We run about 300 picking arms in our own warehouses and we pay for every repair ourselves, so I want our own self-contained motorised joint for the shoulder and elbow. We'd build 1,000 a year and they should cost no more than €1,200 each to make. It has to carry 10 kg at 0.8 m, links and gripper counted in, in any attitude, at 160 degrees a second. Peaks go to 204 N m. Supply is 48 V, 450 W continuous, and control is by CAN. The power cable is 7.5 mm thick and the signal cable 5 mm. With the power off it must hold its load, and when power returns it must know where it is, with no battery for us to replace. Two separate stop channels, either of which alone takes the torque off.

The links exist already. The fixed one centres on 110 mm and has twelve M4 places evenly spaced on a 102 mm circle. It uses eight; every third place has a pocket and is yours. The moving link centres on 89 mm and takes sixteen M4 screws evenly spaced on a 77 mm circle, with its face 18 mm in front of the fixed one. Nothing may stand out beyond 110 mm. Keep it under 145 mm long including the cable entries, and under 4 kg. A 15 mm bundle of cables for the later joints must pass through the middle. The warehouses are dusty and get the odd splash, so IP54.

Whatever wears in holding the load, and the electronics, must come out with the joint still bolted in the arm. We're a turning and milling shop. We can't cut gear teeth, there's no money for costly moulds or dies, and two fitters do all the assembly.

The designer's answer:

**What the joint has to do**

10 kg at 0.8 m is 10 × 9.81 × 0.8 = 78 N m. At 160 degrees a second (2.79 rad/s) that is 219 W at the output. With the joint's axis upright, the same 78 N m tilts the output bearing. The peak of 204 N m sets the gear and the bolted faces. The 15 mm bundle makes every part on the axis hollow.

**1. A strain wave gear with its brim turned outward**

A planetary gear of about 100:1 needs two or more stages, each with backlash, and its sun gears sit where the cables must pass. A cup-shaped strain wave gear is compact, but its closed end is fastened near the axis. A hat-shaped one is held by its outer brim and leaves the middle free.

We can't cut teeth, so the size 25 gear and its crossed roller bearing are bought. The gear is rated at 87 N m and 204 N m peak, and the set's bolt circles match both links. The flexspline (200 teeth) stands still and the circular spline (202) is the output, so the rotor turns 202 / 2 = 101 times for each turn of the flange.

**2. A motor matched to the gear**

The bought frameless motor gives 1.3 N m at 3,000 rpm and 3 N m peak.
- Speed: 3,000 / 101 = 29.7 rpm, or 178 degrees a second.
- Continuous: (1.3 − 0.12 for seals and bearings) × 101 × 0.75 = 89 N m.
- Peak: (3 − 0.12) × 101 × 0.75 = 218 N m.

The losses are estimates. If they hold, the gear is the limit in both cases.

The rotor runs between two bearings, because its air gap is only 0.4 mm. The front one, 35 × 47 × 7, sits in the front plate's hub inside the flexspline, where it adds no length. A shoulder, shim and snap ring locate it. The rear one, 30 × 42 × 7, floats on a 60 N wave spring, so heat can lengthen the shaft freely.

**3. Torque through the links' own screws**

An M4 screw tightened to 445 N/mm² on 8.78 mm² clamps with 3.9 kN. Friction is taken as 0.15.
- Moving side: 204 / 0.0385 = 5.3 kN, against 16 × 3.9 × 0.15 = 9.4 kN.
- Fixed side: 204 / 0.051 = 4.0 kN at the link's face, which only the link's own screws clamp. At 445 N/mm² the eight would hold 8 × 3.9 × 0.15 = 4.7 kN, and 17 % is too little for a torque that reverses. They are therefore class 12.9, tightened to 700 N/mm²: 8 × 6.1 × 0.15 = 7.3 kN.

These eight go with each joint and reach 35 mm past the link's face, as our ring screws do. That puts 9 mm of thread in the housing, where 6.1 kN on about 80 mm² shears with 76 N/mm²; 6061 bears about 200. The model that follows leaves these eight out, because their full length depends on the link.

Our four ring screws alone would hold 2.3 kN. They keep the module together in the store; it must not run at peak torque without the link's eight.

**4. Holding with the power off**

A locking pin is cheaper than a friction brake, but it stops the rotor with a blow and may jam under load. A friction brake on the rotor needs only 78.5 / 101 = 0.78 N m, even if the gear's friction gives no help.

Six springs of 0.6 mm wire press with 54 N in all. Two linings at 30 mm mean radius with friction 0.3 hold 2 × 0.3 × 54 × 0.030 = 0.97 N m. Linings that grip at 0.4 give 1.30 N m, and in a stop the seals, bearings and gear add their friction: (1.30 + 0.12) × 101 / 0.75 = 191 N m on a gear that bears 204. Wire of 0.7 mm in a spring of the same size, with 108 N in all, would bring 365 N m. The springs are sorted to 5 %, which at worst makes it 0.92 N m held and 200 N m on the gear. They are pressed together by only 2.2 mm, so 0.1 mm of wear on the linings takes 0.1 / 2.2 = 4.5 % of their force and leaves 0.88 N m. The lined disc is therefore changed when the gap has grown from 0.2 to 0.3 mm.

A falling load must stop within half a turn, or the stored count of turns is lost. Over that way the linings take at least 0.88 × 101 × π = 279 J. The load gives 10 × 9.81 × 1.6 = 157 J by its fall and, with the rotor, about 43 J by its speed. The 79 J to spare allow the brake about 0.2 s to fall in, which is to be measured. Four spacers, 5.6 mm long, set the 0.2 mm gap. The coil is pulled in from 48 V and then held at 24 V and 9 W.

The disc's square hole is 42.65 mm across and the rear bearing 42 mm, so the whole brake draws off over the bearing.

**5. A slow-turning path for the cables**

A steel tube with a 17 mm bore is screwed to the output flange and runs through the rotor to the rear. The bundle therefore touches nothing that turns at motor speed. The tube also brings the output's position to the back, where one board reads two magnetic rings, one on the rotor and one on the tube, each across 0.4 mm. A 20 × 27 × 4 bearing in the cover steadies the tube's far end.

Whole turns are stored in memory that needs no power, and the brake keeps the count true. So there is no battery.

**6. The drive inside the joint**

An outside drive would need motor, brake and encoder cables to every joint. Inside, two cables are enough. They enter through M16 and M12 glands.

The six transistors pass their heat through pads to bosses in the cover. A pad squeezed to 1.2 mm gives 0.0012 / (3 × 30 × 10⁻⁶) = 13 K/W under a 5 × 6 mm transistor. At 11 A and 4 milliohm one loses at most about 0.5 W in conduction, which is 6 K; switching adds to that.

Motor and thermistor leads pass the brake in a notch and, with the brake's own, go through one lined window, 5.6 × 17.1 mm, which lets their finished plugs through. No two of the board's five cable sockets are alike. One stop channel cuts the gate signals and the brake's low side; the other cuts the gate drivers' supply and the brake's high side.

**7. Short sections on common registers**

One long housing would hide the stator seat and the brake deep in a bore. Front plate, motor housing, brake carrier and rear cover are separate sections that centre on 90 mm spigots, 4 mm long, with 0.02 mm of play. All five seams of the fixed body, gear included, take the same O-ring. A dowel through the carrier lets housing, carrier and cover go together one way only, which helps two fitters.

Castings would still need every register turned, and dies can't be paid back at 1,000 a year. The €1,200 aim therefore leads to sections cut from bar. Housing, carrier and cover are 6061; 7075 is kept for the flange, front plate and friction disc.

**Making**

- Housing sections and flange: turned and milled. Seats that must run true share a chucking.
- Motor shaft (42CrMo4) and output tube (C45): turned with grinding stock, hardened where seals run at motor speed, and ground in one holding.
- Brake hub: C45, turned, milled and broached. Yoke: mild steel, turned and milled.
- Armature and brake plate: laser-cut from 3 mm mild steel and ground to 2.8.
- Friction disc: faced on both sides, because its thickness sets the brake gap.
- Ring carriers, spacers and standoffs: turned.
- Lead grommet: sintered PA12, with no mould.
- Boards are etched and populated, brake springs are coiled, and thermal pads are cut with a simple steel-rule die.
- Bought: gear, motor, coil, linings, magnet rings, bearings, seals, glands, connectors and screws.

**Assembly**

1. Bond the stator into the housing and the rotor on the shaft. Fit the front bearing, shim, snap ring and seal to the plate, pass in the shaft, and guide the rotor into the stator.
2. Fit the gear and its four ring screws. Ease the wave generator in from the front, turning it, and screw it to the shaft.
3. Fit key, brake hub and rear bearing.
4. Screw the brake shut on a centring mandrel, fix it to its carrier, pass the plugs through the window and slide the carrier home.
5. Screw the tube to the flange and fit both from the front.
6. Fit the rotor's ring and the encoder board. Measure, choose the shim, and fit the output's ring.
7. Fit the drive board, its plugs and the cover. The tube bearing's bond cures with the cover screwed down, so it stands where the tube runs.

**Service**

Support the arm and draw the cable bundle from the bore. Cover, boards and rings come off rearward, then the carrier with the brake. A feeler between armature and yoke shows whether the gap has reached 0.3 mm. The gear and both links stay bolted.

**Check against the brief**

- 10 kg at 0.8 m: met by the gear, 87 N m against 78. Whether the motor can keep up its 89 N m in the closed housing needs a heat run. The bearing's tilting capacity, estimated at 250 N m, is to be confirmed.
- 204 N m peak: borne by calculation with all link screws fitted, but with no margin in the gear. That the motor reaches it isn't shown: its 218 N m is only 7 % more, on estimated losses. These must be measured, and a stronger motor chosen if they are too high. The fixed face holds 7.3 kN against 4.0 with the link's eight screws of class 12.9; the friction there is to be tested. Their heads press on the link with 6.1 kN on 17.6 mm², or about 350 N/mm². A steel link bears that; an aluminium one is to be checked for it.
- 160 degrees a second: met when lifting, 178. Missed when lowering, until the arm's 48 V line is known to take the returned power, as below.
- 48 V, 450 W: to be tested. The load needs 219 / 0.75 + 34 = 326 W at the rotor, which leaves 124 W for electrical losses.
- Holding unpowered: met by calculation, at worst 0.88 N m against 0.78, if the lined disc is changed at a gap of 0.3 mm.
- Position after a power cut, CAN and stop channels: to be tested. Their circuits aren't in the model yet, which shows only the boards' transistors and connectors.
- Links and 110 mm limit: met, with bolt circles of 77 and 102 mm, centring on 89 and 110 mm, faces 18 mm apart and nothing beyond 110 mm.
- Length: met, 130.7 mm over the larger gland against 145.
- Mass: estimated at 3.4 kg against 4; to be weighed.
- Cable bundle: met, 17 mm bore for 15 mm. The glands suit the 7.5 mm power and 5 mm signal cables.
- IP54: to be tested.
- Service in the arm: met, once the bundle is drawn; the disc's 42.65 mm hole passes the 42 mm bearing.
- €1,200: not costed. Bar stock, bought gear and motor, and one O-ring size for the seams serve it. Suppliers' prices and our machining times must settle it before release.
- Our shop and two fitters: turning and milling are ours; hardening, grinding, coating, laser-cutting, sintering, springs, pads and boards must go out. Whether two can assemble 1,000 a year isn't shown; a trial build must be timed.

Weak spots:
- Lowering a load returns power, at most 180 W at the rated load by estimate. The joint has no resistor to burn it, so the arm's supply must take it or the drive trips and the brake falls in. Unless the supply is known to take it, the arm's 48 V line needs a shunt regulator with a resistor before the first loaded run, sized for all joints that may lower at once and for the higher peak as they slow down. The resistor's power, and a cut-in voltage below the 58 V at which the drive trips, have still to be worked out for the whole arm; the model that follows doesn't have this regulator.
- A brake stop can load the gear with up to 200 N m of its 204, and with more if a cold gear rubs harder than estimated or for a moment as the linings bite. Emergency stops at speed need testing and counting. If they pass 204 N m, the linings must be replaced by ones whose friction varies less.
- Linings worn by more than about 0.3 mm in all can let the load slip. How many stops bring the gap to its limit of 0.3 mm is to be tested, and sets when the brake must be looked at.
- The springs that spare the gear also make stops longer. Where the linings grip least, a full load falling at speed can run on for more than a quarter turn, and the arm's safety distances must allow for it.

design.py (build123d, millimetres) builds the pieces and their assembly, and ends with product, the parts list, where each made piece names the folder of its shop programs. Its other words: bodies: what moves as one, the first standing still; joins: how the copies of a body hold; joints: a tree, each at 0 in the pose drawn; after: joints that move first; stops: copies that meet at the end of a range; couples: gears, screws, belts and cables; springs: their two ends; cables: drawn only; order: each copy with the way it comes from, and how far; show: about six seconds of the product at work; stands: false if it is held, hung or bolted down; mounted: what a wall, door or bench holds; part_of: the larger machine; yearly: how many are made in a year; spec: the ratings, loads, sizes and flows of such a product; drives: what moves each axis; tools: tool points with their payload; unit: two parts of one bought reducer or screw. Part 1 of 2:

FILE: design.py
"""Hollow-shaft robot joint: size 25 hat-type strain wave gear, frameless motor, spring brake, two encoders, 48 V drive.

Each piece is modelled about the joint's axis, with z running from the output flange to the rear.
Angles are as seen from the rear. Z_... are stations, measured from the flange's face.
"""
import math

from build123d import *


# ---- Outside
BODY_D, FLANGE_D, BORE_D = 110, 89, 17
FLANGE_L, RING_L, BRIM_L, PLATE_L, HOUSING_L, BAND_L, COVER_L = 10, 18.5, 3, 4.2, 34.5, 7.5, 20
Z_RING = 18
Z_BRIM = Z_RING + RING_L
Z_PLATE = Z_BRIM + BRIM_L
Z_HOUSING = Z_PLATE + PLATE_L
Z_BAND = Z_HOUSING + HOUSING_L
Z_COVER = Z_BAND + BAND_L
Z_REAR = Z_COVER + COVER_L
SEAM, EDGE, LEAD = 0.3, 0.2, 0.5  # chamfers: at a seam, on a broken edge, as a lead-in
OUTPUT_TURN = -3.75
OUTPUT_R, OUTPUT_HOLES = 38.5, [11.25 + 22.5 * k for k in range(16)]  # size 25 hat gear, output face: 16 x M4 on 77
FIXED_R, FIXED_HOLES = 51, range(0, 360, 30)  # size 25 hat gear, fixed face: 12 x M4 on 102
FLANGE_SCREWS, RING_SCREWS, BRIM_SCREWS = range(45, 360, 90), range(60, 360, 90), range(45, 360, 90)
NOTCH_W, NOTCH_DEPTH = 6, 2.4
FLANGE_LIP = 1  # the tube begins behind it
# Glands: thread (ISO 60423, pitch 1.5), across flats, top of the cap's hexagon, height, edge radius, cable
POWER_GLAND, POWER_GLAND_AT, POWER_GLAND_TURN = (16, 18, 14, 25, 4, 7.5), (33, 93.5), 42
SIGNAL_GLAND, SIGNAL_GLAND_AT, SIGNAL_GLAND_TURN = (12, 14, 16, 23, 4, 5), (38, 148.5), 30
GLAND_PITCH, GLAND_THREAD_L = 1.5, 5

# ---- Screws and fits
PITCH = {2: 0.4, 2.5: 0.45, 3: 0.5, 4: 0.7}
TAP_DRILL = {2: 1.6, 2.5: 2.05, 3: 2.5, 4: 3.3}
CLEAR = {2: 2.4, 2.5: 2.9, 3: 3.4, 4: 4.5}
M3_COUNTERBORE, M3_COUNTERSINK = 6, 6.8
SLIP, BOND, TIGHT = 0.03, 0.06, 0.01  # play of a pilot, play of a bonded seat, grip of a bearing's journal
GEAR_PLAY = 0.01  # of the ground pilots that centre the gear's parts on each other
SPIGOT_D, SPIGOT_L, SPIGOT_PLAY = 90, 4, 0.02  # centres each section on the next; finish-turned to gauges, IT6 on IT5
DOWEL_D, DOWEL_SEAT, DOWEL_HOLE, DOWEL_DEPTH = 3, 2.98, 3.1, 5  # pressed into the band, loose in what it clocks
SEAM_DOWEL_AT, SEAM_DOWEL_L = (FIXED_R, 40), 16  # passes through the band into housing and cover
CORD, GROOVE_W, GROOVE_DEPTH = 1.5, 2, 1.2  # O-rings, squeezed 20 %
SMALL_CORD, SMALL_GROOVE_W, SMALL_GROOVE_DEPTH = 1, 1.35, 0.8  # round the tube's pilot
RECESS_D = SPIGOT_D + 2 * GROOVE_W

# ---- Gear and output bearing
FLEX_TEETH, RING_TEETH = 200, 202
RATIO = RING_TEETH // (RING_TEETH - FLEX_TEETH)
SPLINE_D = 85
Z_SPLINE, Z_INNER_RING, TEETH_L = 8, 16.5, 11.5
SPLINE_BORE, SPLINE_PILOT_D, SPLINE_ORING_D, SPLINE_SCREWS = 64, 67, 66, range(0, 360, 90)
FLEX_BORE, FLEX_WALL, DIAPHRAGM, BRIM_BORE = 62, 0.4, 0.5, 86
BRIM_PILOT_D, BRIM_PILOT_L = 88, 2.5  # centres the flexspline, and with it the motor, in the bearing's outer ring
Z_ROLLERS, ROLLER_R, ROLLER_D, ROLLERS = 30, 43, 5, 48
Z_WAVE, WAVE_W, CAM_D, WAVE_LIFT = 9.5, 9, 45.2, 0.3  # flexible bearing 45.2 x 61.3 x 9
BALL_D, BALLS = 5.5, 23
CAM_SCREW_R, CAM_SCREWS, CAM_WEB = 15.5, range(0, 360, 60), 4

# ---- Bearings and lip seals: bore, outside, width
FRONT_BEARING, REAR_BEARING, TUBE_BEARING = (35, 47, 7), (30, 42, 7), (20, 27, 4)  # 6807, 6806, 6704
OUTPUT_SEAL = (SPLINE_D, 92, 4)
SHAFT_SEAL, TUBE_SEAL, COVER_SEAL = (37, 47, 4), (21, 27, 4), (20, 26, 4)
REAR_SEAT = REAR_BEARING[1] + 0.02  # H7: the outer ring floats on its wave spring
TUBE_SEAT = TUBE_BEARING[1] + 0.16  # the bond takes up the 0.08 by which all pilots together can set the cover off the tube
SNAP_GROOVE_D, SNAP_GROOVE_W, SNAP_T = 48.2, 1.6, 1.5  # snap ring SB47
BEARING_SHIM = (41, 46.9, 0.3)  # behind the snap ring; chosen in steps of 0.05 to take up the rotor's end play
SEAL_GAP = 0.5  # between the tube bearing and the back of the cover's seal
Z_FRONT_BEARING, Z_SHAFT_SEAL, Z_REAR_BEARING, WAVE_SPRING_L = 25.5, 37, 75, 1

# ---- Motor and shaft
STATOR_D, STATOR_BORE, STACK_L, END_TURNS, SLOTS = 85, 57.2, 12, 4, 18
AIR_GAP, ROTOR_BORE, ROTOR_L, POLES = 0.4, 44, 13, 20
Z_STATOR = 48
STATOR_DOWEL_R, STATOR_DOWEL_D, STATOR_DOWEL_L = 42.8, 2, 6  # lies in the stator's groove, under its leads
Z_ROTOR = Z_STATOR - (ROTOR_L - STACK_L) / 2
Z_SHAFT, SHAFT_L, SHAFT_BORE, ROTOR_STOP, RUN_OUT = 19.5, 65.7, 22, 2.5, 1.2
KEY_W, KEY_L, KEY_SEAT = 4, 8, 2.5  # DIN 6885 A
CAM_THREAD, CARRIER_THREAD = 5, 4

# ---- Brake
BRAKE_D, BRAKE_BORE, BRAKE_R = 84, 47, 37.5  # springs and screws stand on BRAKE_R
BRAKE_PLATE_BORE, BRAKE_PLATE_T, BRAKE_GAP, YOKE_L = 48, 2.8, 0.2, 8
DISC_T, LINING_BORE, LINING_D, LINING_T = 1.5, 51, 69, 0.5  # a lining on each face of the disc
LINING_BOND = 0.05  # the bond line under each lining
Z_BRAKE_PLATE = 65.1
Z_SPACER = Z_BRAKE_PLATE + BRAKE_PLATE_T
Z_DISC = Z_SPACER + LINING_T + LINING_BOND
Z_ARMATURE = Z_DISC + DISC_T + LINING_BOND + LINING_T
Z_YOKE = Z_ARMATURE + BRAKE_PLATE_T + BRAKE_GAP
COIL_BORE, COIL_D, COIL_DEPTH, COIL_SLOT_W = 54, 67, 6, 4
SPRINGS, BRAKE_SPACERS, YOKE_SCREWS = range(30, 360, 60), (60, 120, 240, 300), range(45, 360, 90)
SPRING_D, SPRING_WIRE, SPRING_COILS, SPRING_FREE = 4.6, 0.6, 5, 8.9  # 9 N each as fitted, sorted to 5 %
POCKET_D, POCKET_DEPTH = 5, 6.5
SPRING_L = POCKET_DEPTH + BRAKE_GAP
SPACER_D, SPACER_L, GUIDE_W = 5, Z_YOKE - Z_SPACER, 5.6  # the spacers set the gap, guide the armature and keep a loose disc within 0.8 of the axis
DISC_D, DISC_PLAY, DISC_CORNER = 69.2, 0.15, 12
HUB_FLATS, HUB_D, HUB_L, HUB_BOSS_D, HUB_BOSS_L = 42.5, 46, 10, 36, 3.7  # the disc passes over the rear bearing
HUB_LEAD, HUB_LEAD_ANGLE = 1, 30  # lead-in for the disc, all round
YOKE_DOWEL_AT, YOKE_DOWEL_L = (BRAKE_R, 255), 8
Z_HUB = Z_REAR_BEARING - HUB_L
KEY_AT = Z_HUB + HUB_L / 2 - Z_SHAFT
LEAD_R, WINDOW_AT, WINDOW_W, WINDOW_L = 38.7, 180, 7.5, 19  # the way through the band; lined it is 5.6 x 17.1 and passes every plug
LEAD_NOTCHES, LEAD_NOTCH_R, LEAD_NOTCH_CORNER = (0, WINDOW_AT), 35.7, 3  # the way past the brake; the second notch evens the magnet's pull
GROMMET_WALL, GROMMET_RIM, GROMMET_PLAY = 0.8, 0.75, 0.3

# ---- Housing sections, inside
HOUSING_M4, HOUSING_M3 = 11, 7  # thread depths
BAND_SCREWS, COVER_SCREWS = range(15, 360, 90), range(60, 360, 90)
BAND_SINK, COVER_SINK = 3.5, 5  # counterbore depths
BAND_BORE = 86
YOKE_SEAT = Z_YOKE + YOKE_L - Z_BAND
COVER_WALL, BOSS_D, COVER_LIP = 4.5, 33, 0.8
Z_FLOOR = Z_REAR - COVER_WALL
Z_TUBE_BEARING, Z_COVER_SEAL = Z_FLOOR - SEAL_GAP, Z_FLOOR + TUBE_BEARING[2]
Z_END = Z_COVER_SEAL + COVER_SEAL[2] + COVER_LIP
ROOM_D, RECESS_DEPTH, RECESS_MARGIN, RECESS_CORNER = 89, 1.8, 1, 2.7  # the cover's floor, and its recesses over the sockets

# ---- Output tube
TUBE_D, COLLAR_D, COLLAR_T = TUBE_BEARING[0], 34, 2
TUBE_SCREW_R, TUBE_SCREWS, TUBE_THREAD = 13.5, range(0, 360, 90), 4.8
FLAT_DEPTH, FLAT_W = 0.3, 5  # for the output ring's set screw
TUBE_LAND = TUBE_SEAL[0]  # hardened under the seal; its end is the shoulder that the output ring stops on
RELIEF_D, RELIEF_W = 19.6, 0.9  # at that shoulder
TUBE_PROUD, MOUTH_R = 1, 1  # the tube ends behind the cover, rounded for the user's cables
TUBE_RECESS_D = TUBE_D + 2 * SMALL_GROOVE_W

# ---- Encoders and drive
MAGNET_BORE, MAGNET_D, MAGNET_T, READ_GAP, CHIP_T, CHIP_R = 41, 56, 1.5, 0.4, 0.9, 24.3
CARRIER_SCREW_R, CARRIER_SCREWS, CARRIER_T = 13, (60, 180, 300), 2.8
CARRIER_HUB_D, CARRIER_HUB_L, SET_SCREWS, SET_SCREW_AT, SET_SCREW_L = 28, 5.5, (0, 90), 3.4, 4
ENCODER_D, ENCODER_BORE, ENCODER_T = 58, 34, 1
ENCODER_SCREW_R, ENCODER_SCREWS, STANDOFF_D, STANDOFF_L = 32.5, (20, 140, 197, 260), 4, 4  # one stands beside the link and takes its push
Z_ENCODER = Z_COVER + STANDOFF_L
Z_MOTOR_RING = Z_ENCODER - CHIP_T - READ_GAP - MAGNET_T
Z_OUTPUT_CARRIER = Z_ENCODER + ENCODER_T + CHIP_T + READ_GAP + MAGNET_T
CARRIER_PILOT_L, SHIM_BORE, SHIM_T = 1.1, 20.1, 0.5  # the shim is chosen in steps of 0.1 to give READ_GAP
Z_SHOULDER = Z_OUTPUT_CARRIER - CARRIER_PILOT_L - SHIM_T
DRIVE_D, DRIVE_BORE, DRIVE_T = 88, 30, 1.6
DRIVE_NOTCH_R, DRIVE_NOTCH_W, EARTH_NOTCH_W = 33.5, 21, 6  # the leads are laid into the board's rim
POST_R, POSTS, POST_L, POST_THREAD = 40, (22.5, 108, 157.5, 292.5), 10, 3.7
Z_DRIVE = Z_COVER + POST_L
BRIDGE_R, BRIDGES, FET_SIZE, FET_PITCH = 32, (0, 315, 270), (6, 5, 1), 6  # three half bridges
PAD_SIZE, PAD_CORNER, PAD_SQUEEZE = (7, 12, 1.5), 2, 0.3  # stuck on a boss in the cover
Z_SINK = Z_DRIVE + DRIVE_T + FET_SIZE[2] + PAD_SIZE[2] - PAD_SQUEEZE
CAPACITOR_R, CAPACITORS, WELL_D, WELL_DEPTH = 36.5, (5, 74, 275, 337.5), 12, 1.2  # the cans on the board's front reach into the band
# Sockets on the drive board's rear: radius and angle of the mouth, and how far it is turned from facing outward. No two are alike
POWER_SOCKET, MOTOR_SOCKET = (35.6, 56, 90), (35.6, 221, -90)  # XT30, MR30
SIGNAL_SOCKET, BRAKE_SOCKET, THERMISTOR_SOCKET = (37, 124, 99), (29, WINDOW_AT, 0), (30, WINDOW_AT - 15, 15)  # JST GH
POWER_PINS, MOTOR_PINS, PIN_BACK, PIN_HOLE = (-2.5, 2.5), (-3.5, 0, 3.5), 13.2, 1.9
SIGNAL_WAYS, BRAKE_WAYS, THERMISTOR_WAYS = 6, 2, 3
BIG_SOCKETS = {"Power": (POWER_SOCKET, POWER_PINS), "Motor": (MOTOR_SOCKET, MOTOR_PINS)}
GH_SOCKETS = {"Signal": (SIGNAL_SOCKET, SIGNAL_WAYS), "Brake": (BRAKE_SOCKET, BRAKE_WAYS), "Thermistor": (THERMISTOR_SOCKET, THERMISTOR_WAYS)}
BIG_SOCKET_L, BIG_PLUG_H, BIG_PLUG_L, GH_SOCKET_L, GH_H, GH_PLUG_L, GH_PITCH = 9, 5, 8, 4.1, 4.25, 2.5, 1.25
LINK_AT, LINK_L = (33.5, 209), Z_DRIVE - Z_ENCODER - ENCODER_T  # board-to-board connector
LINK_NETS = ("+5V", "GND", "SCK", "MISO", "MOSI", "CS_MOTOR", "CS_OUTPUT", "GND")  # by the pins of the header
EARTH_AT, EARTH_TURN, LUG_T, LUG_L, LUG_AXIS, WASHER_T = (36.5, 125), 10, 0.8, 10, 1.9, 0.4

# ---- Turned sections: (outside, inside), each as corners (diameter, z, chamfer) from front to rear
FLANGE_SECTION = (
    [(FLANGE_D, 0, EDGE), (FLANGE_D, FLANGE_L, EDGE)],
    [(BORE_D, 0, EDGE), (BORE_D, FLANGE_LIP), (TUBE_D, FLANGE_LIP), (TUBE_D, Z_SPLINE - SMALL_GROOVE_DEPTH, EDGE),
     (TUBE_RECESS_D, Z_SPLINE - SMALL_GROOVE_DEPTH), (TUBE_RECESS_D, Z_SPLINE), (SPLINE_D, Z_SPLINE), (SPLINE_D, FLANGE_L, SEAM)])

TUBE_NOSE, TUBE_END = FLANGE_LIP + 0.1 - Z_SPLINE, Z_END + TUBE_PROUD - Z_SPLINE
SHOULDER_AT, FLAT_AT, TUBE_JOURNAL = Z_SHOULDER - Z_SPLINE, Z_OUTPUT_CARRIER + SET_SCREW_AT - Z_SPLINE, TUBE_D - TIGHT
TUBE_SECTION = (  # z = 0 on the flange's back
    [(TUBE_D - SLIP, TUBE_NOSE, SEAM), (TUBE_D - SLIP, 0), (COLLAR_D, 0, EDGE), (COLLAR_D, COLLAR_T, EDGE), (TUBE_LAND, COLLAR_T, LEAD),
     (TUBE_LAND, SHOULDER_AT, EDGE), (TUBE_JOURNAL, SHOULDER_AT), (TUBE_JOURNAL, TUBE_END, SEAM)],
    [(BORE_D, TUBE_NOSE, 0.4), (BORE_D, TUBE_END)])

PLATE_HUB_D, PLATE_HUB_L, PLATE_PILOT_L, PLATE_DISH = 56, 17.5, 1.9, 3.2
BEARING_AT, SEAL_AT = Z_FRONT_BEARING - Z_PLATE, Z_SHAFT_SEAL - Z_PLATE
SNAP_GROOVE_AT = BEARING_AT - BEARING_SHIM[2] - SNAP_T + SNAP_GROOVE_W  # its rear wall; the ring bears on the front one
PLATE_SECTION = (  # z = 0 on the brim
    [(PLATE_HUB_D, -PLATE_HUB_L, LEAD), (PLATE_HUB_D, -PLATE_PILOT_L, 1), (BRIM_BORE - SPIGOT_PLAY, -PLATE_PILOT_L, SEAM), (BRIM_BORE - SPIGOT_PLAY, 0),
     (BODY_D, 0, EDGE), (BODY_D, PLATE_L, SEAM), (SPIGOT_D - SPIGOT_PLAY, PLATE_L), (SPIGOT_D - SPIGOT_PLAY, PLATE_L + SPIGOT_L, LEAD)],
    [(FRONT_BEARING[1], -PLATE_HUB_L, LEAD), (FRONT_BEARING[1], BEARING_AT + FRONT_BEARING[2]), (44, BEARING_AT + FRONT_BEARING[2]),
     (44, SEAL_AT), (SHAFT_SEAL[1], SEAL_AT), (SHAFT_SEAL[1], PLATE_DISH, LEAD), (84, PLATE_DISH), (84, PLATE_L + SPIGOT_L, SEAM)])

STATOR_AT = Z_STATOR - Z_HOUSING
STATOR_STOP = STATOR_AT + STACK_L
HOUSING_SECTION = (
    [(BODY_D, 0, LEAD), (BODY_D, HOUSING_L, SEAM)],
    [(RECESS_D, 0), (RECESS_D, GROOVE_DEPTH), (SPIGOT_D, GROOVE_DEPTH, SEAM), (SPIGOT_D, STATOR_AT), (STATOR_D + BOND, STATOR_AT, LEAD),
     (STATOR_D + BOND, STATOR_STOP), (STATOR_D - 2, STATOR_STOP), (STATOR_D - 2, STATOR_STOP + 3, SEAM), (SPIGOT_D, STATOR_STOP + 3),
     (SPIGOT_D, HOUSING_L - GROOVE_DEPTH, SEAM), (RECESS_D, HOUSING_L - GROOVE_DEPTH), (RECESS_D, HOUSING_L)])

SPRING_STOP = Z_REAR_BEARING + REAR_BEARING[2] + WAVE_SPRING_L - Z_BAND
BAND_SECTION = (
    [(SPIGOT_D - SPIGOT_PLAY, -SPIGOT_L, LEAD), (SPIGOT_D - SPIGOT_PLAY, 0), (BODY_D, 0, SEAM), (BODY_D, BAND_L, SEAM),
     (SPIGOT_D - SPIGOT_PLAY, BAND_L), (SPIGOT_D - SPIGOT_PLAY, BAND_L + SPIGOT_L, LEAD)],
    [(REAR_SEAT, -SPIGOT_L, LEAD), (REAR_SEAT, SPRING_STOP), (37, SPRING_STOP), (37, SPRING_STOP + 1.5),
     (MAGNET_D + 3, SPRING_STOP + 1.5), (MAGNET_D + 3, BAND_L, EDGE), (BAND_BORE, BAND_L), (BAND_BORE, BAND_L + SPIGOT_L, SEAM)])
BAND_HUB_D = BRAKE_BORE - 0.1

SINK, FLOOR, COVER_END = Z_SINK - Z_COVER, Z_FLOOR - Z_COVER, Z_END - Z_COVER
TUBE_BEARING_STOP = Z_TUBE_BEARING + TUBE_BEARING[2] - Z_COVER
COVER_SECTION = (
    [(BODY_D, 0, SEAM), (BODY_D, COVER_L, SEAM), (BOSS_D, COVER_L), (BOSS_D, COVER_END, LEAD)],
    [(RECESS_D, 0), (RECESS_D, GROOVE_DEPTH), (SPIGOT_D, GROOVE_DEPTH, SEAM), (SPIGOT_D, SINK), (TUBE_SEAT, SINK, SEAM),
     (TUBE_SEAT, TUBE_BEARING_STOP), (COVER_SEAL[1], TUBE_BEARING_STOP, EDGE), (COVER_SEAL[1], COVER_END - COVER_LIP),
     (22, COVER_END - COVER_LIP), (22, COVER_END, EDGE)])

FRONT_JOURNAL, REAR_JOURNAL = FRONT_BEARING[0] + TIGHT, REAR_BEARING[0] + TIGHT
FRONT_SHOULDER, ROTOR_AT, HUB_AT = Z_FRONT_BEARING + FRONT_BEARING[2] - Z_SHAFT, Z_ROTOR - Z_SHAFT, Z_HUB - Z_SHAFT
SHAFT_SECTION = (
    [(FRONT_JOURNAL, 0, SEAM), (FRONT_JOURNAL, FRONT_SHOULDER), (SHAFT_SEAL[0], FRONT_SHOULDER, SEAM), (SHAFT_SEAL[0], ROTOR_AT - ROTOR_STOP, RUN_OUT),
     (48, ROTOR_AT - ROTOR_STOP, SEAM), (48, ROTOR_AT), (ROTOR_BORE - BOND, ROTOR_AT, 0.4), (ROTOR_BORE - BOND, ROTOR_AT + ROTOR_L, LEAD),
     (HUB_BOSS_D, ROTOR_AT + ROTOR_L, LEAD), (HUB_BOSS_D, HUB_AT, SEAM), (REAR_JOURNAL, HUB_AT), (REAR_JOURNAL, SHAFT_L, SEAM)],
    [(TUBE_SEAL[1], 0, SEAM), (TUBE_SEAL[1], TUBE_SEAL[2]), (SHAFT_BORE, TUBE_SEAL[2]), (SHAFT_BORE, SHAFT_L)])

FLATS_L, HUB_TAPER = HUB_L - HUB_BOSS_L, HUB_LEAD * math.tan(math.radians(HUB_LEAD_ANGLE))
HUB_SECTION = (
    [(HUB_D, 0, SEAM), (HUB_D, FLATS_L - HUB_LEAD), (HUB_D - 2 * HUB_TAPER, FLATS_L), (HUB_BOSS_D, FLATS_L), (HUB_BOSS_D, HUB_L, EDGE)],
    [(REAR_JOURNAL + SLIP, 0, LEAD), (REAR_JOURNAL + SLIP, HUB_L, EDGE)])
KEYWAY_TO = REAR_BEARING[0] / 2 + 1.8

YOKE_SECTION = ([(BRAKE_D, 0, EDGE), (BRAKE_D, YOKE_L, SEAM)], [(BRAKE_BORE, 0, EDGE), (BRAKE_BORE, YOKE_L, LEAD)])
SPACER_SECTION = ([(SPACER_D, 0), (SPACER_D, SPACER_L)], [(3.2, 0), (3.2, SPACER_L)])
STANDOFF_SECTION = ([(STANDOFF_D, 0), (STANDOFF_D, STANDOFF_L)], [(2.2, 0), (2.2, STANDOFF_L)])

RING_SEAT = Z_MOTOR_RING - Z_SHAFT - SHAFT_L
MOTOR_CARRIER_SECTION = (  # z = 0 on the shaft's end
    [(34, -2, EDGE), (34, 0), (MAGNET_D, 0, EDGE), (MAGNET_D, RING_SEAT), (MAGNET_BORE - BOND, RING_SEAT), (MAGNET_BORE - BOND, CARRIER_T, SEAM)],
    [(REAR_JOURNAL + SLIP, -2, SEAM), (REAR_JOURNAL + SLIP, 0), (SHAFT_BORE, 0), (SHAFT_BORE, CARRIER_T, EDGE)])

OUTPUT_CARRIER_SECTION = (  # z = 0 on the magnet ring's back
    [(MAGNET_BORE - BOND, -CARRIER_PILOT_L, SEAM), (MAGNET_BORE - BOND, 0), (MAGNET_D, 0), (MAGNET_D, 1.3, EDGE),
     (CARRIER_HUB_D, 1.3), (CARRIER_HUB_D, CARRIER_HUB_L, EDGE)],
    [(TUBE_D + SLIP, -CARRIER_PILOT_L, EDGE), (TUBE_D + SLIP, CARRIER_HUB_L, EDGE)])


# ---- Helpers
def polar(r, angle):
    return r * math.cos(math.radians(angle)), r * math.sin(math.radians(angle))


def spots(r, angles, z=0):
    """Places on a circle, each with its x pointing outward."""
    return [Pos(*polar(r, a), z) * Rot(0, 0, a) for a in angles]


def from_front(r, angles, z=0):
    """The same places, for holes and screws that enter from the front."""
    return [spot * Rot(180, 0, 0) for spot in spots(r, angles, z)]


def contours(section):
    """The outside and inside of a turned section as (radius, z), front to rear, with the chamfers cut."""
    outside, inside = section
    loop = [*outside, *reversed(inside)]
    corners = []
    for k, (d, z, *chamfered) in enumerate(loop):
        here = Vector(d / 2, z)
        beside = [Vector(n[0] / 2, n[1]) for n in (loop[k - 1], loop[(k + 1) % len(loop)])]
        ends = [here + (n - here).normalized() * chamfered[0] for n in beside] if chamfered else [here]
        corners.append([(round(p.X, 4), round(p.Y, 4)) for p in ends])
    return sum(corners[:len(outside)], []), sum(corners[len(outside):], [])[::-1]


def half(section):
    """The sketch that is revolved."""
    outside, inside = contours(section)
    with BuildSketch(Plane.XZ) as sketch:
        Polygon(*outside, *reversed(inside), align=None)
    return sketch.sketch


def annulus(bore, d, z=0):
    with BuildSketch(Plane.XY.offset(z)) as sketch:
        Circle(d / 2)
        Circle(bore / 2, mode=Mode.SUBTRACT)
    return sketch.sketch


def drill_depth(d, thread):
    return thread + 2 * PITCH[d]


def tapped_hole(d, thread):
    """A blind thread, with the tap drill running on beneath it."""
    CounterBoreHole(TAP_DRILL[d] / 2, d / 2, thread, drill_depth(d, thread))


def blind_threads(d, depth, r, angles, z=0):
    """The tapped holes of a bought piece, entered from its front."""
    return [{"male": False, "d": d, "pitch": PITCH[d], "from": [*polar(r, a), z], "to": [*polar(r, a), z + depth]} for a in angles]


def mouth(socket):
    """On the drive board's rear face: x points out of the socket, z away from the board."""
    r, angle, facing = socket
    return Rot(0, 0, angle) * Pos(r, 0, DRIVE_T) * Rot(0, 0, facing)


def big_width(pins):
    return 2 * pins[-1] + BIG_PLUG_H


def gh_width(ways):
    return GH_PITCH * (ways - 1) + 4.5


def brake_outline():
    """Brake plate and armature: a ring with two notches for the leads."""
    with BuildSketch() as sketch:
        add(annulus(BRAKE_PLATE_BORE, BRAKE_D))
        add(lead_notches(), mode=Mode.SUBTRACT)
    return sketch.sketch


def lead_notches():
    with BuildSketch() as sketch:
        with Locations(spots(LEAD_NOTCH_R + WINDOW_W, LEAD_NOTCHES)):
            RectangleRounded(2 * WINDOW_W, WINDOW_L, LEAD_NOTCH_CORNER)
    return sketch.sketch


def plate_notches():
    with BuildSketch() as sketch:
        with Locations(spots(FIXED_R + NOTCH_W, BRIM_SCREWS)):
            SlotCenterToCenter(2 * NOTCH_W, NOTCH_W)
    return sketch.sketch


def band_window():
    with BuildSketch() as sketch:
        with Locations(spots(LEAD_R, [WINDOW_AT])):
            SlotOverall(WINDOW_L, WINDOW_W, rotation=90)
    return sketch.sketch


def pad_bosses():
    with BuildSketch() as sketch:
        with Locations(spots(BRIDGE_R, BRIDGES)):
            RectangleRounded(PAD_SIZE[0] + 0.4, PAD_SIZE[1] + 0.4, PAD_CORNER + 0.2)
    return sketch.sketch


def socket_recesses():
    """Each recess in the cover's floor, over a socket and its plug: its place, length and width."""
    big = [(socket, BIG_SOCKET_L, BIG_PLUG_L, big_width(pins)) for socket, pins in BIG_SOCKETS.values()]
    small = [(socket, GH_SOCKET_L, GH_PLUG_L, gh_width(ways)) for socket, ways in GH_SOCKETS.values()]
    return [(mouth(socket) * Pos((plug - body) / 2, 0, -DRIVE_T), body + plug + 2 * RECESS_MARGIN, width + 2 * RECESS_MARGIN)
            for socket, body, plug, width in big + small]


def disc_hole():
    with BuildSketch() as sketch:
        RectangleRounded(HUB_FLATS + DISC_PLAY, HUB_FLATS + DISC_PLAY, DISC_CORNER, rotation=45)
    return sketch.sketch


# ---- Made pieces
def make_output_flange():
    with BuildPart() as flange:
        revolve(half(FLANGE_SECTION), Axis.Z)
        with Locations(from_front(OUTPUT_R, OUTPUT_HOLES)):
            Hole(CLEAR[4] / 2)
        with Locations(from_front(OUTPUT_R, FLANGE_SCREWS)):
            CounterBoreHole(CLEAR[3] / 2, M3_COUNTERBORE / 2, 3)
        with Locations(spots(TUBE_SCREW_R, TUBE_SCREWS, Z_SPLINE)):
            tapped_hole(2.5, TUBE_THREAD)
    return flange.part


def make_output_tube():
    with BuildPart() as tube:
        revolve(half(TUBE_SECTION), Axis.Z)
        fillet(tube.faces().sort_by(Axis.Z)[-1].inner_wires()[0].edges(), MOUTH_R)
        extrude(annulus(RELIEF_D, TUBE_LAND, SHOULDER_AT), amount=RELIEF_W, mode=Mode.SUBTRACT)
        with Locations(spots(TUBE_SCREW_R, TUBE_SCREWS)):
            Hole(CLEAR[2.5] / 2)
        with Locations((TUBE_D / 2, 0, FLAT_AT)):
            Box(2 * FLAT_DEPTH, TUBE_D, FLAT_W, mode=Mode.SUBTRACT)
    return tube.part


def make_front_plate():
    with BuildPart() as plate:
        revolve(half(PLATE_SECTION), Axis.Z)
        extrude(annulus(SHAFT_BORE, SNAP_GROOVE_D, SNAP_GROOVE_AT), amount=-SNAP_GROOVE_W, mode=Mode.SUBTRACT)
        with Locations(spots(FIXED_R, FIXED_HOLES)):
            Hole(CLEAR[4] / 2)
        extrude(plate_notches(), amount=NOTCH_DEPTH, mode=Mode.SUBTRACT)  # room for the heads of the brim screws
    return plate.part


def make_motor_housing():
    with BuildPart() as housing:
        revolve(half(HOUSING_SECTION), Axis.Z)
        with Locations(from_front(FIXED_R, FIXED_HOLES)):
            tapped_hole(4, HOUSING_M4)
        with Locations(spots(FIXED_R, BAND_SCREWS, HOUSING_L)):
            tapped_hole(3, HOUSING_M3)
        with Locations((*polar(*SEAM_DOWEL_AT), HOUSING_L)):
            Hole(DOWEL_HOLE / 2, DOWEL_DEPTH)
        with Locations(from_front(STATOR_DOWEL_R, [WINDOW_AT], STATOR_AT)):
            Hole((STATOR_DOWEL_D + BOND) / 2, STATOR_DOWEL_L)
    return housing.part


def make_brake_carrier():
    with BuildPart() as band:
        revolve(half(BAND_SECTION), Axis.Z)
        extrude(annulus(BAND_HUB_D, BAND_BORE, YOKE_SEAT), amount=-BAND_L, mode=Mode.SUBTRACT)
        extrude(band_window(), amount=BAND_L, mode=Mode.SUBTRACT)
        with Locations(spots(CAPACITOR_R, CAPACITORS, BAND_L)):
            Hole(WELL_D / 2, WELL_DEPTH)
        with Locations(polar(*SEAM_DOWEL_AT), polar(*YOKE_DOWEL_AT)):
            Hole(DOWEL_SEAT / 2)
        with Locations(spots(FIXED_R, BAND_SCREWS, BAND_L)):
            CounterBoreHole(CLEAR[3] / 2, M3_COUNTERBORE / 2, BAND_SINK)
        with Locations(spots(BRAKE_R, YOKE_SCREWS)):
            Hole(CLEAR[3] / 2)
        with Locations(*spots(FIXED_R, COVER_SCREWS), Pos(*polar(*EARTH_AT))):
            Hole(3 / 2)
        with Locations(spots(POST_R, POSTS)):
            Hole(2.5 / 2)
        with Locations(spots(ENCODER_SCREW_R, ENCODER_SCREWS)):
            Hole(2 / 2)
    return band.part


def make_lead_grommet():
    """Lines the window in the brake carrier. z = 0 on the carrier's back."""
    length, width = WINDOW_L - GROMMET_PLAY, WINDOW_W - GROMMET_PLAY
    with BuildPart() as grommet:
        with BuildSketch():
            SlotOverall(length, width, rotation=90)
        extrude(amount=YOKE_SEAT - BAND_L)
        with BuildSketch():
            SlotOverall(length + 2 * GROMMET_RIM, width + 2 * GROMMET_RIM, rotation=90)
            with Locations((-LEAD_R, 0)):  # the rim keeps clear of the spigot
                Circle((BAND_BORE - GROMMET_PLAY) / 2, mode=Mode.INTERSECT)
        extrude(amount=GROMMET_WALL)
        with BuildSketch():
            SlotOverall(length - 2 * GROMMET_WALL, width - 2 * GROMMET_WALL, rotation=90)
        extrude(amount=BAND_L, both=True, mode=Mode.SUBTRACT)
        fillet([edge for k in (0, -1) for edge in grommet.faces().sort_by(Axis.Z)[k].inner_wires()[0].edges()], 0.5)
    return grommet.part


def make_rear_cover():
    with BuildPart() as cover:
        revolve(half(COVER_SECTION), Axis.Z)
        with BuildSketch(Plane.XY.offset(SINK)):
            add(annulus(BOSS_D, ROOM_D))
            add(pad_bosses(), mode=Mode.SUBTRACT)
        extrude(amount=FLOOR - SINK, mode=Mode.SUBTRACT)
        with BuildSketch(Plane.XY.offset(FLOOR)):
            for place, length, width in socket_recesses():
                with Locations(place):
                    RectangleRounded(length, width, RECESS_CORNER)
        extrude(amount=RECESS_DEPTH, mode=Mode.SUBTRACT)
        with Locations(from_front(SEAM_DOWEL_AT[0], [SEAM_DOWEL_AT[1]])):
            Hole(DOWEL_HOLE / 2, DOWEL_DEPTH)
        with Locations(spots(FIXED_R, COVER_SCREWS, COVER_L)):
            CounterBoreHole(CLEAR[3] / 2, M3_COUNTERBORE / 2, COVER_SINK)
        for gland, place in ((POWER_GLAND, POWER_GLAND_AT), (SIGNAL_GLAND, SIGNAL_GLAND_AT)):
            with Locations(polar(*place)):
                Hole(gland[0] / 2)
    return cover.part


def make_motor_shaft():
    with BuildPart() as shaft:
        revolve(half(SHAFT_SECTION), Axis.Z)
        with BuildSketch(Plane.YZ.offset(REAR_BEARING[0] / 2 - KEY_SEAT)):
            with Locations((0, KEY_AT)):
                SlotOverall(KEY_L, KEY_W, rotation=90)
        extrude(amount=KEY_W, mode=Mode.SUBTRACT)
        with Locations(from_front(CAM_SCREW_R, CAM_SCREWS)):
            tapped_hole(2.5, CAM_THREAD)
        with Locations(spots(CARRIER_SCREW_R, CARRIER_SCREWS, SHAFT_L)):
            tapped_hole(2, CARRIER_THREAD)
    return shaft.part


def make_brake_hub():
    with BuildPart() as square:
        with BuildSketch(Plane.XY.offset(FLATS_L - HUB_LEAD)) as flats:
            Rectangle(HUB_FLATS, HUB_FLATS, rotation=45)
        extrude(amount=HUB_LEAD - FLATS_L)
        extrude(flats.sketch, amount=HUB_LEAD + HUB_BOSS_L, taper=HUB_LEAD_ANGLE)
    with BuildPart() as hub:
        revolve(half(HUB_SECTION), Axis.Z)
        add(square.part, mode=Mode.INTERSECT)
        Box(KEYWAY_TO, KEY_W, HUB_L, align=(Align.MIN, Align.CENTER, Align.MIN), mode=Mode.SUBTRACT)
    return hub.part


def make_brake_yoke():
    with BuildPart() as yoke:
        revolve(half(YOKE_SECTION), Axis.Z)
        extrude(annulus(COIL_BORE, COIL_D), amount=COIL_DEPTH, mode=Mode.SUBTRACT)
        extrude(lead_notches(), amount=YOKE_L, mode=Mode.SUBTRACT)
        with BuildSketch():  # the coil's leads leave here
            with Locations(spots(COIL_D / 2 + 1, [WINDOW_AT])):
                Rectangle(WINDOW_W, COIL_SLOT_W)
        extrude(amount=COIL_DEPTH, mode=Mode.SUBTRACT)
        with Locations(from_front(BRAKE_R, SPRINGS)):
            Hole(POCKET_D / 2, POCKET_DEPTH)
        with Locations(spots(BRAKE_R, [*BRAKE_SPACERS, *YOKE_SCREWS])):
            Hole(3 / 2)
        with Locations(polar(*YOKE_DOWEL_AT)):
            Hole(DOWEL_HOLE / 2)
    return yoke.part


def make_armature():
    with BuildPart() as armature:
        with BuildSketch():
            add(brake_outline())
            with Locations(spots(BRAKE_R + GUIDE_W, BRAKE_SPACERS)):
                SlotCenterToCenter(2 * GUIDE_W, GUIDE_W, mode=Mode.SUBTRACT)
        extrude(amount=BRAKE_PLATE_T)
    return armature.part


def make_brake_plate():
    with BuildPart() as plate:
        extrude(brake_outline(), amount=BRAKE_PLATE_T)
        with Locations(from_front(BRAKE_R, BRAKE_SPACERS)):
            CounterSinkHole(CLEAR[3] / 2, M3_COUNTERSINK / 2, counter_sink_angle=90)
    return plate.part


def make_friction_disc():
    with BuildPart() as disc:
        with BuildSketch():
            Circle(DISC_D / 2)
            add(disc_hole(), mode=Mode.SUBTRACT)
        extrude(amount=DISC_T)
        chamfer(disc.faces().sort_by(Axis.Z)[0].inner_wires()[0].edges(), SEAM)
    return disc.part


def make_brake_spacer():
    with BuildPart() as spacer:
        revolve(half(SPACER_SECTION), Axis.Z)
    return spacer.part


def make_brake_spring():
    with BuildPart() as spring:
        extrude(annulus(SPRING_D - 2 * SPRING_WIRE, SPRING_D), amount=SPRING_L)
    return spring.part


def make_motor_ring_carrier():
    with BuildPart() as carrier:
        revolve(half(MOTOR_CARRIER_SECTION), Axis.Z)
        with Locations(spots(CARRIER_SCREW_R, CARRIER_SCREWS)):
            Hole(CLEAR[2] / 2)
    return carrier.part


def make_output_ring_carrier():
    with BuildPart() as carrier:
        revolve(half(OUTPUT_CARRIER_SECTION), Axis.Z)
        with Locations([spot * Rot(0, 90, 0) for spot in spots(CARRIER_HUB_D / 2, SET_SCREWS, SET_SCREW_AT)]):
            Hole(2.5 / 2, SET_SCREW_L + 1)
    return carrier.part


def make_encoder_standoff():
    with BuildPart() as standoff:
        revolve(half(STANDOFF_SECTION), Axis.Z)
    return standoff.part


def make_encoder_board():
    with BuildPart() as board:
        with BuildSketch() as outline:
            add(annulus(ENCODER_BORE, ENCODER_D))
            with Locations(spots(ENCODER_SCREW_R - 2, ENCODER_SCREWS)):
                SlotCenterToCenter(4, 6)
            with Locations(spots(LINK_AT[0] - 3, [LINK_AT[1]])):
                RectangleRounded(14, 9, 1.5)
            fillet([v for v in outline.vertices() if abs(math.hypot(v.X, v.Y) - ENCODER_D / 2) < 0.01 and abs(v.Y) > 0.01], 1)
            fillet(outline.vertices().sort_by_distance(polar(*LINK_AT))[0], 1)  # where the link's tab meets its screw's
            with Locations(spots(ENCODER_SCREW_R, ENCODER_SCREWS)):
                Circle(2.2 / 2, mode=Mode.SUBTRACT)
        extrude(amount=ENCODER_T)
    return board.part


def make_drive_board():
    with BuildPart() as board:
        with BuildSketch():
            add(annulus(DRIVE_BORE, DRIVE_D))
            with Locations(spots(POWER_GLAND_AT[0] + 8, [POWER_GLAND_AT[1]])):  # the earth lead passes under its gland
                SlotCenterToCenter(20, EARTH_NOTCH_W, mode=Mode.SUBTRACT)
            with Locations(spots(DRIVE_NOTCH_R + 10, [WINDOW_AT])):
                RectangleRounded(20, DRIVE_NOTCH_W, 2, mode=Mode.SUBTRACT)
            with Locations(spots(POST_R, POSTS)):
                Circle(2.7 / 2, mode=Mode.SUBTRACT)
            for socket, pins in BIG_SOCKETS.values():
                with Locations([(mouth(socket) * Pos(-PIN_BACK, y, -DRIVE_T)).position for y in pins]):
                    Circle(PIN_HOLE / 2, mode=Mode.SUBTRACT)
        extrude(amount=DRIVE_T)
    return board.part


def make_thermal_pad():
    with BuildPart() as pad:
        with BuildSketch():
            RectangleRounded(*PAD_SIZE[:2], PAD_CORNER)
        extrude(amount=PAD_SIZE[2])
    return pad.part


# ---- Bought gear and output bearing
def raceway():
    """The square channel that the crossed rollers run in."""
    with BuildSketch(Plane.XZ) as sketch:
        with Locations((ROLLER_R, 0)):
            Rectangle(ROLLER_D, ROLLER_D, rotation=45)
    return sketch.sketch


def make_bearing_outer_ring():
    bore, (_, seal_d, seal_w) = 2 * ROLLER_R + 1, OUTPUT_SEAL
    seat = RING_L - BRIM_PILOT_L - 0.2
    section = ([(BODY_D, 0, LEAD), (BODY_D, RING_L, LEAD)],
               [(seal_d, 0), (seal_d, seal_w), (bore, seal_w), (bore, seat), (BRIM_PILOT_D, seat), (BRIM_PILOT_D, RING_L, SEAM)])
    with BuildPart() as ring:
        revolve(half(section), Axis.Z)
        revolve(Pos(0, 0, Z_ROLLERS - Z_RING) * raceway(), Axis.Z, mode=Mode.SUBTRACT)
        extrude(annulus(SPIGOT_D, RECESS_D, RING_L), amount=-GROOVE_DEPTH, mode=Mode.SUBTRACT)
        with Locations(spots(FIXED_R, FIXED_HOLES)):
            Hole(CLEAR[4] / 2)
        with Locations(spots(FIXED_R, BRIM_SCREWS, RING_L)):
            tapped_hole(3, 6)
    return ring.part


def make_bearing_inner_ring():
    length = Z_BRIM - 0.8 - Z_INNER_RING
    section = ([(SPLINE_D, 0, SEAM), (SPLINE_D, length, SEAM)], [(SPLINE_PILOT_D, 0, SEAM), (SPLINE_PILOT_D, length, 1)])
    with BuildPart() as ring:
        revolve(half(section), Axis.Z)
        revolve(Pos(0, 0, Z_ROLLERS - Z_INNER_RING) * raceway(), Axis.Z, mode=Mode.SUBTRACT)
        with Locations(from_front(OUTPUT_R, OUTPUT_HOLES)):
            tapped_hole(4, 8)
        with Locations(from_front(OUTPUT_R, SPLINE_SCREWS)):
            tapped_hole(3, 6)
    return ring.part


def make_crossed_rollers():
    with BuildPart() as rollers:
        extrude(annulus(2 * ROLLER_R - 0.6, 2 * ROLLER_R + 0.6), amount=1, both=True)  # the separator
        with Locations([spot * Rot(0, 45 if k % 2 else -45, 0) for k, spot in enumerate(PolarLocations(ROLLER_R, ROLLERS))]):
            Cylinder(ROLLER_D / 2 - 0.03, ROLLER_D - 0.25)
    return rollers.part


def make_circular_spline():
    face = Z_INNER_RING - Z_SPLINE
    section = ([(SPLINE_D - SLIP, 0, SEAM), (SPLINE_D - SLIP, face, SEAM), (SPLINE_PILOT_D - GEAR_PLAY, face), (SPLINE_PILOT_D - GEAR_PLAY, TEETH_L, SEAM)],
               [(SPLINE_BORE, 0, SEAM), (SPLINE_BORE, TEETH_L, SEAM)])
    with BuildPart() as spline:
        revolve(half(section), Axis.Z)
        extrude(annulus(SPLINE_ORING_D, SPLINE_ORING_D + 2 * GROOVE_W), amount=GROOVE_DEPTH, mode=Mode.SUBTRACT)
        extrude(annulus(SPLINE_PILOT_D - GEAR_PLAY, SPLINE_PILOT_D + 2 * GROOVE_W, face), amount=-GROOVE_DEPTH, mode=Mode.SUBTRACT)
        with Locations(spots(OUTPUT_R, OUTPUT_HOLES)):
            Hole(CLEAR[4] / 2)
        with Locations(spots(OUTPUT_R, FLANGE_SCREWS)):
            Hole(3 / 2)
        with Locations(from_front(OUTPUT_R, SPLINE_SCREWS)):
            CounterBoreHole(CLEAR[3] / 2, M3_COUNTERBORE / 2, 3.5)
    return spline.part


def make_flexspline():
    """The hat. z = 0 on the bearing ring."""
    rim, cup_d, teeth_d = Z_SPLINE + 0.5 - Z_BRIM, FLEX_BORE + 2 * FLEX_WALL, SPLINE_BORE - 0.1
    section = ([(teeth_d, rim, SEAM), (teeth_d, rim + TEETH_L), (cup_d, rim + TEETH_L + 2), (cup_d, 0, 1.2), (BRIM_BORE, 0), (BRIM_BORE, -BRIM_PILOT_L),
                (BRIM_PILOT_D - GEAR_PLAY, -BRIM_PILOT_L, SEAM), (BRIM_PILOT_D - GEAR_PLAY, 0), (BODY_D, 0, LEAD), (BODY_D, BRIM_L, EDGE)],
               [(FLEX_BORE, rim), (FLEX_BORE, DIAPHRAGM, 1.5), (BRIM_BORE, DIAPHRAGM), (BRIM_BORE, BRIM_L, SEAM)])
    with BuildPart() as hat:
        revolve(half(section), Axis.Z)
        extrude(annulus(SPIGOT_D, RECESS_D, BRIM_L), amount=-GROOVE_DEPTH, mode=Mode.SUBTRACT)
        with Locations(spots(FIXED_R, FIXED_HOLES)):
            Hole(CLEAR[4] / 2)
        with Locations(spots(FIXED_R, BRIM_SCREWS)):
            Hole(CLEAR[3] / 2)
    return hat.part


def oval(d):
    """A circle of diameter d as the cam bends it."""
    with BuildSketch() as sketch:
        Ellipse(d / 2 + WAVE_LIFT, d / 2 - WAVE_LIFT)
    return sketch.sketch


def make_wave_generator():
    """The elliptical cam with its flexible ball bearing."""
    outside, seat, hub_end = FLEX_BORE - 2 * WAVE_LIFT - 0.06, Z_SHAFT - Z_WAVE, Z_FRONT_BEARING - Z_WAVE
    track = (CAM_D + outside) / 4
    balls = [((track + WAVE_LIFT) * c, (track - WAVE_LIFT) * s, WAVE_W / 2) for c, s in (polar(1, 360 * (k + 0.5) / BALLS) for k in range(BALLS))]
    with BuildPart() as cam:
        with BuildSketch():
            add(oval(outside))
            add(oval(2 * track + BALL_D - 0.6), mode=Mode.SUBTRACT)
            add(oval(2 * track - BALL_D + 0.6))
        extrude(amount=WAVE_W)
        with Locations(balls):
            Sphere(BALL_D / 2)
        Cylinder(38.4 / 2, hub_end, align=(Align.CENTER, Align.CENTER, Align.MIN))
        with Locations(from_front(0, [0])):
            CounterBoreHole(SHAFT_BORE / 2, 38 / 2, seat - CAM_WEB)
        with Locations((0, 0, hub_end)):
            CounterSinkHole((FRONT_JOURNAL + GEAR_PLAY) / 2, FRONT_JOURNAL / 2 + SEAM, hub_end - seat, 90)
        with Locations(spots(CAM_SCREW_R, CAM_SCREWS)):
            Hole(CLEAR[2.5] / 2)
    return cam.part


# ---- Bought motor kit, coil, linings and magnets
TOOTH_W, SHOE, BACK_IRON = 4.6, 1.4, 3

def make_stator():
    with BuildPart() as core:
        revolve(half(([(STATOR_D, 0, SEAM), (STATOR_D, STACK_L, SEAM)], [(STATOR_D - 2 * BACK_IRON, 0), (STATOR_D - 2 * BACK_IRON, STACK_L)])), Axis.Z)
        with BuildSketch():
            add(annulus(STATOR_BORE, STATOR_BORE + 2 * SHOE))
            with PolarLocations(STATOR_BORE / 2, SLOTS, 180 / SLOTS):
                Rectangle(4 * SHOE, 2, mode=Mode.SUBTRACT)
            with PolarLocations(STATOR_BORE / 2 + SHOE / 2, SLOTS):
                Rectangle((STATOR_D - STATOR_BORE) / 2 - BACK_IRON, TOOTH_W, align=(Align.MIN, Align.CENTER))
        extrude(amount=STACK_L)
        with Locations(polar(STATOR_DOWEL_R, WINDOW_AT)):
            Hole(STATOR_DOWEL_D / 2 + BOND)
    return core.part


def make_stator_winding():
    with BuildPart() as coil:
        with BuildSketch(Plane.YZ.offset(STATOR_BORE / 2 + SHOE + 0.3)):
            with Locations((0, STACK_L / 2)):
                RectangleRounded(9.8, STACK_L + 2 * END_TURNS - 1, 3)
                Rectangle(TOOTH_W, STACK_L, mode=Mode.SUBTRACT)
        extrude(amount=8.3)
    with BuildPart() as winding:
        with PolarLocations(0, SLOTS):
            add(coil.part)
        extrude(annulus(68, 81, STACK_L + END_TURNS), amount=-1)  # the connection ring
    return winding.part


def make_rotor():
    outside = STATOR_BORE - 2 * AIR_GAP
    with BuildPart() as rotor:
        with BuildSketch(Plane.XY.offset((ROTOR_L - STACK_L) / 2)):
            add(annulus(outside - 6, outside))
            with PolarLocations(outside / 2, POLES):
                Rectangle(8, 1, mode=Mode.SUBTRACT)
        extrude(amount=STACK_L)
        revolve(half(([(outside - 5, 0), (outside - 5, ROTOR_L)], [(ROTOR_BORE, 0, LEAD), (ROTOR_BORE, ROTOR_L, LEAD)])), Axis.Z)
    return rotor.part


def make_brake_coil():
    with BuildPart() as coil:
        extrude(annulus(COIL_BORE + 0.2, COIL_D - 0.2), amount=0.4 - COIL_DEPTH)
    return coil.part


def make_friction_lining():
    with BuildPart() as lining:
        extrude(annulus(LINING_BORE, LINING_D), amount=LINING_T)
    return lining.part


def make_magnet_ring():
    with BuildPart() as ring:
        revolve(half(([(MAGNET_D, 0), (MAGNET_D, MAGNET_T)], [(MAGNET_BORE, 0, SEAM), (MAGNET_BORE, MAGNET_T, SEAM)])), Axis.Z)
    return ring.part


# ---- Standard parts
def make_inner_ring(bore, d, w):
    land = bore + 0.3 * (d - bore)
    with BuildPart() as ring:
        revolve(half(([(land, 0), (land, w)], [(bore, 0, SEAM), (bore, w, SEAM)])), Axis.Z)
    return ring.part


def make_outer_ring(bore, d, w):
    lip, land = bore + 0.3 * (d - bore) + 0.1, d - 0.3 * (d - bore)
    with BuildPart() as ring:
        revolve(half(([(d, 0, SEAM), (d, w, SEAM)], [(land, 0), (land, 0.4), (lip, 0.4), (lip, w - 0.4), (land, w - 0.4), (land, w)])), Axis.Z)
    return ring.part


def make_lip_seal(shaft, d, w):
    """Closed face at z = 0, lip toward +z."""
    wall = (d - shaft) / 4
    section = ([(d, 0, SEAM), (d, w, SEAM), (d - wall, w), (d - wall, 1), (shaft + 1.8, 1), (shaft + 1.4, w - 0.5)],
               [(shaft + 0.6, 0), (shaft + 0.6, 1.5), (shaft - 0.2, w - 1.2), (shaft + 0.6, w - 0.5)])
    with BuildPart() as seal:
        revolve(half(section), Axis.Z)
    return seal.part


def make_o_ring(bore, cord=CORD):
    with BuildPart() as ring:
        Torus((bore + cord) / 2, cord / 2)
    return ring.part


def make_snap_ring():
    with BuildPart() as ring:
        extrude(annulus(SNAP_GROOVE_D - 4.6, SNAP_GROOVE_D - 0.02), amount=-SNAP_T)
        with Locations((0, SNAP_GROOVE_D / 2)):
            Box(7, 10, 2 * SNAP_T, mode=Mode.SUBTRACT)
    return ring.part


def make_wave_spring():
    with BuildPart() as spring:
        revolve(half(([(REAR_BEARING[1], 0, SEAM), (REAR_BEARING[1], WAVE_SPRING_L, SEAM)], [(36, 0), (36, WAVE_SPRING_L)])), Axis.Z)
    return spring.part


def make_shim():
    with BuildPart() as shim:
        extrude(annulus(SHIM_BORE, CARRIER_HUB_D), amount=SHIM_T)
    return shim.part


def make_bearing_shim():
    with BuildPart() as shim:
        extrude(annulus(*BEARING_SHIM[:2]), amount=-BEARING_SHIM[2])
    return shim.part


def make_dowel(d, length):
    with BuildPart() as dowel:
        Cylinder(d / 2, length, align=(Align.CENTER, Align.CENTER, Align.MIN))
        chamfer(dowel.edges().filter_by(GeomType.CIRCLE), d / 10)
    return dowel.part


def make_key():
    with BuildPart() as key:
        with BuildSketch(Plane.YZ):
            SlotOverall(KEY_L - 0.02, KEY_W - 0.02, rotation=90)
        extrude(amount=KEY_W)
    return key.part


def hexagon(flats, z=0):
    with BuildSketch(Plane.XY.offset(z)) as sketch:
        RegularPolygon(flats / 2, 6, major_radius=False)
    return sketch.sketch


def make_screw(d, length, head, key):
    """head: its corners from the bearing face up, as (diameter, z)."""
    top, tip = head[-1][1], [(d - 0.24 * d, -length), (d, 0.12 * d - length)]
    with BuildPart() as screw:
        revolve(half(([*tip, *head], [(0, -length), (0, top)])), Axis.Z)
        extrude(hexagon(key, top), amount=-0.45 * d, mode=Mode.SUBTRACT)
    return screw.part


def make_cap_screw(d, length):
    head, key = {2: (3.8, 1.5), 2.5: (4.5, 2), 3: (5.5, 2.5), 4: (7, 3)}[d]
    return make_screw(d, length, [(d, 0), (head, 0), (head, d, 0.08 * d)], key)


def make_button_screw(d, length):
    head, high, key = {2.5: (4.7, 1.4, 1.5), 3: (5.7, 1.65, 2)}[d]
    return make_screw(d, length, [(d, 0), (head, 0), (head, 0.15 * high), (0.85 * head, 0.6 * high), (0.5 * head, high)], key)


def make_countersunk_screw(length):
    return make_screw(3, length, [(3, -1.86), (6.72, 0)], 2)


def make_set_screw():
    return make_screw(2.5, SET_SCREW_L, [(2.5, 0)], 1.3)


def make_lock_washer():
    with BuildPart() as washer:
        with BuildSketch():
            add(annulus(3.2, 6))
            with PolarLocations(3, 9):
                Rectangle(1.4, 0.3, mode=Mode.SUBTRACT)
        extrude(amount=WASHER_T)
    return washer.part


def make_post():
    with BuildPart() as post:
        extrude(hexagon(4.5), amount=POST_L)
        Cylinder(2.5 / 2, POST_THREAD, align=(Align.CENTER, Align.CENTER, Align.MAX))
        with Locations((0, 0, POST_L)):
            Hole(2.5 / 2, 5)
    return post.part


def make_gland(thread, flats, cap_top, height, radius, cable):
    with BuildPart() as gland:
        Cylinder(thread / 2, GLAND_THREAD_L, align=(Align.CENTER, Align.CENTER, Align.MAX))
        extrude(hexagon(flats), amount=3)
        with BuildSketch(Plane.XY.offset(3)):
            Circle(thread / 2 - 0.3)
        extrude(amount=cap_top - 10)
        extrude(hexagon(flats, cap_top), amount=-7)
        with BuildSketch(Plane.XY.offset(cap_top)):
            Circle(flats / 2 - 0.05)
        extrude(amount=height - cap_top)
        fillet(gland.edges().sort_by(Axis.Z)[-1], radius)
        with Locations(from_front(0, [0], -GLAND_THREAD_L)):
            CounterBoreHole(cable / 2, thread / 2 - 2, GLAND_THREAD_L + cap_top - 4)
    return gland.part


# ---- Bought electrical parts. Sockets and plugs: the mouth at the origin, the board at z = 0
def keyed_face(width, height):
    """A plug's section, with one side bevelled so that it fits one way only."""
    with BuildSketch(Plane.YZ) as sketch:
        with Locations((0, BIG_PLUG_H / 2)):
            Rectangle(width, height)
        chamfer(sketch.vertices().group_by(Axis.X)[-1], height / 4)
    return sketch.sketch


def make_big_socket(pins):
    width = big_width(pins)
    with BuildPart() as socket:
        extrude(keyed_face(width, BIG_PLUG_H), amount=-BIG_SOCKET_L)
        extrude(keyed_face(width - 1.2, BIG_PLUG_H - 1.2), amount=-6, mode=Mode.SUBTRACT)
        with Locations([(-BIG_SOCKET_L, y, BIG_PLUG_H / 2) for y in pins]):
            Box(PIN_BACK + 1 - BIG_SOCKET_L, 2, 2, align=(Align.MAX, Align.CENTER, Align.CENTER))
        with Locations([(-PIN_BACK, y, 0) for y in pins]):
            Cylinder(PIN_HOLE / 2 - 0.1, 2 * DRIVE_T + 1)
    return socket.part


def make_big_plug(pins):
    width = big_width(pins)
    with BuildPart() as plug:
        extrude(keyed_face(width - 0.2, BIG_PLUG_H - 0.2), amount=BIG_PLUG_L)
        extrude(keyed_face(width - 1.2 + 2 * TIGHT, BIG_PLUG_H - 1.2 + 2 * TIGHT), amount=-5.8)
    return plug.part


def make_gh_socket(ways):
    width = gh_width(ways)
    with BuildPart() as socket:
        Box(GH_SOCKET_L, width, GH_H, align=(Align.MAX, Align.CENTER, Align.MIN))
        with Locations((0, 0, GH_H / 2)):
            Box(6.4, width - 2, 2.8, mode=Mode.SUBTRACT)
    return socket.part


def make_gh_plug(ways):
    width = gh_width(ways) - 2 + 2 * TIGHT
    with BuildPart() as plug:
        with Locations((GH_PLUG_L, 0, GH_H / 2)):
            Box(GH_PLUG_L + 3.2, width, 2.75, align=(Align.MAX, Align.CENTER, Align.CENTER))
        with Locations((GH_PLUG_L, 0, GH_H)):  # the latch
            Box(GH_PLUG_L - 0.1, 2.5, 1, align=(Align.MAX, Align.CENTER, Align.MAX))
    return plug.part
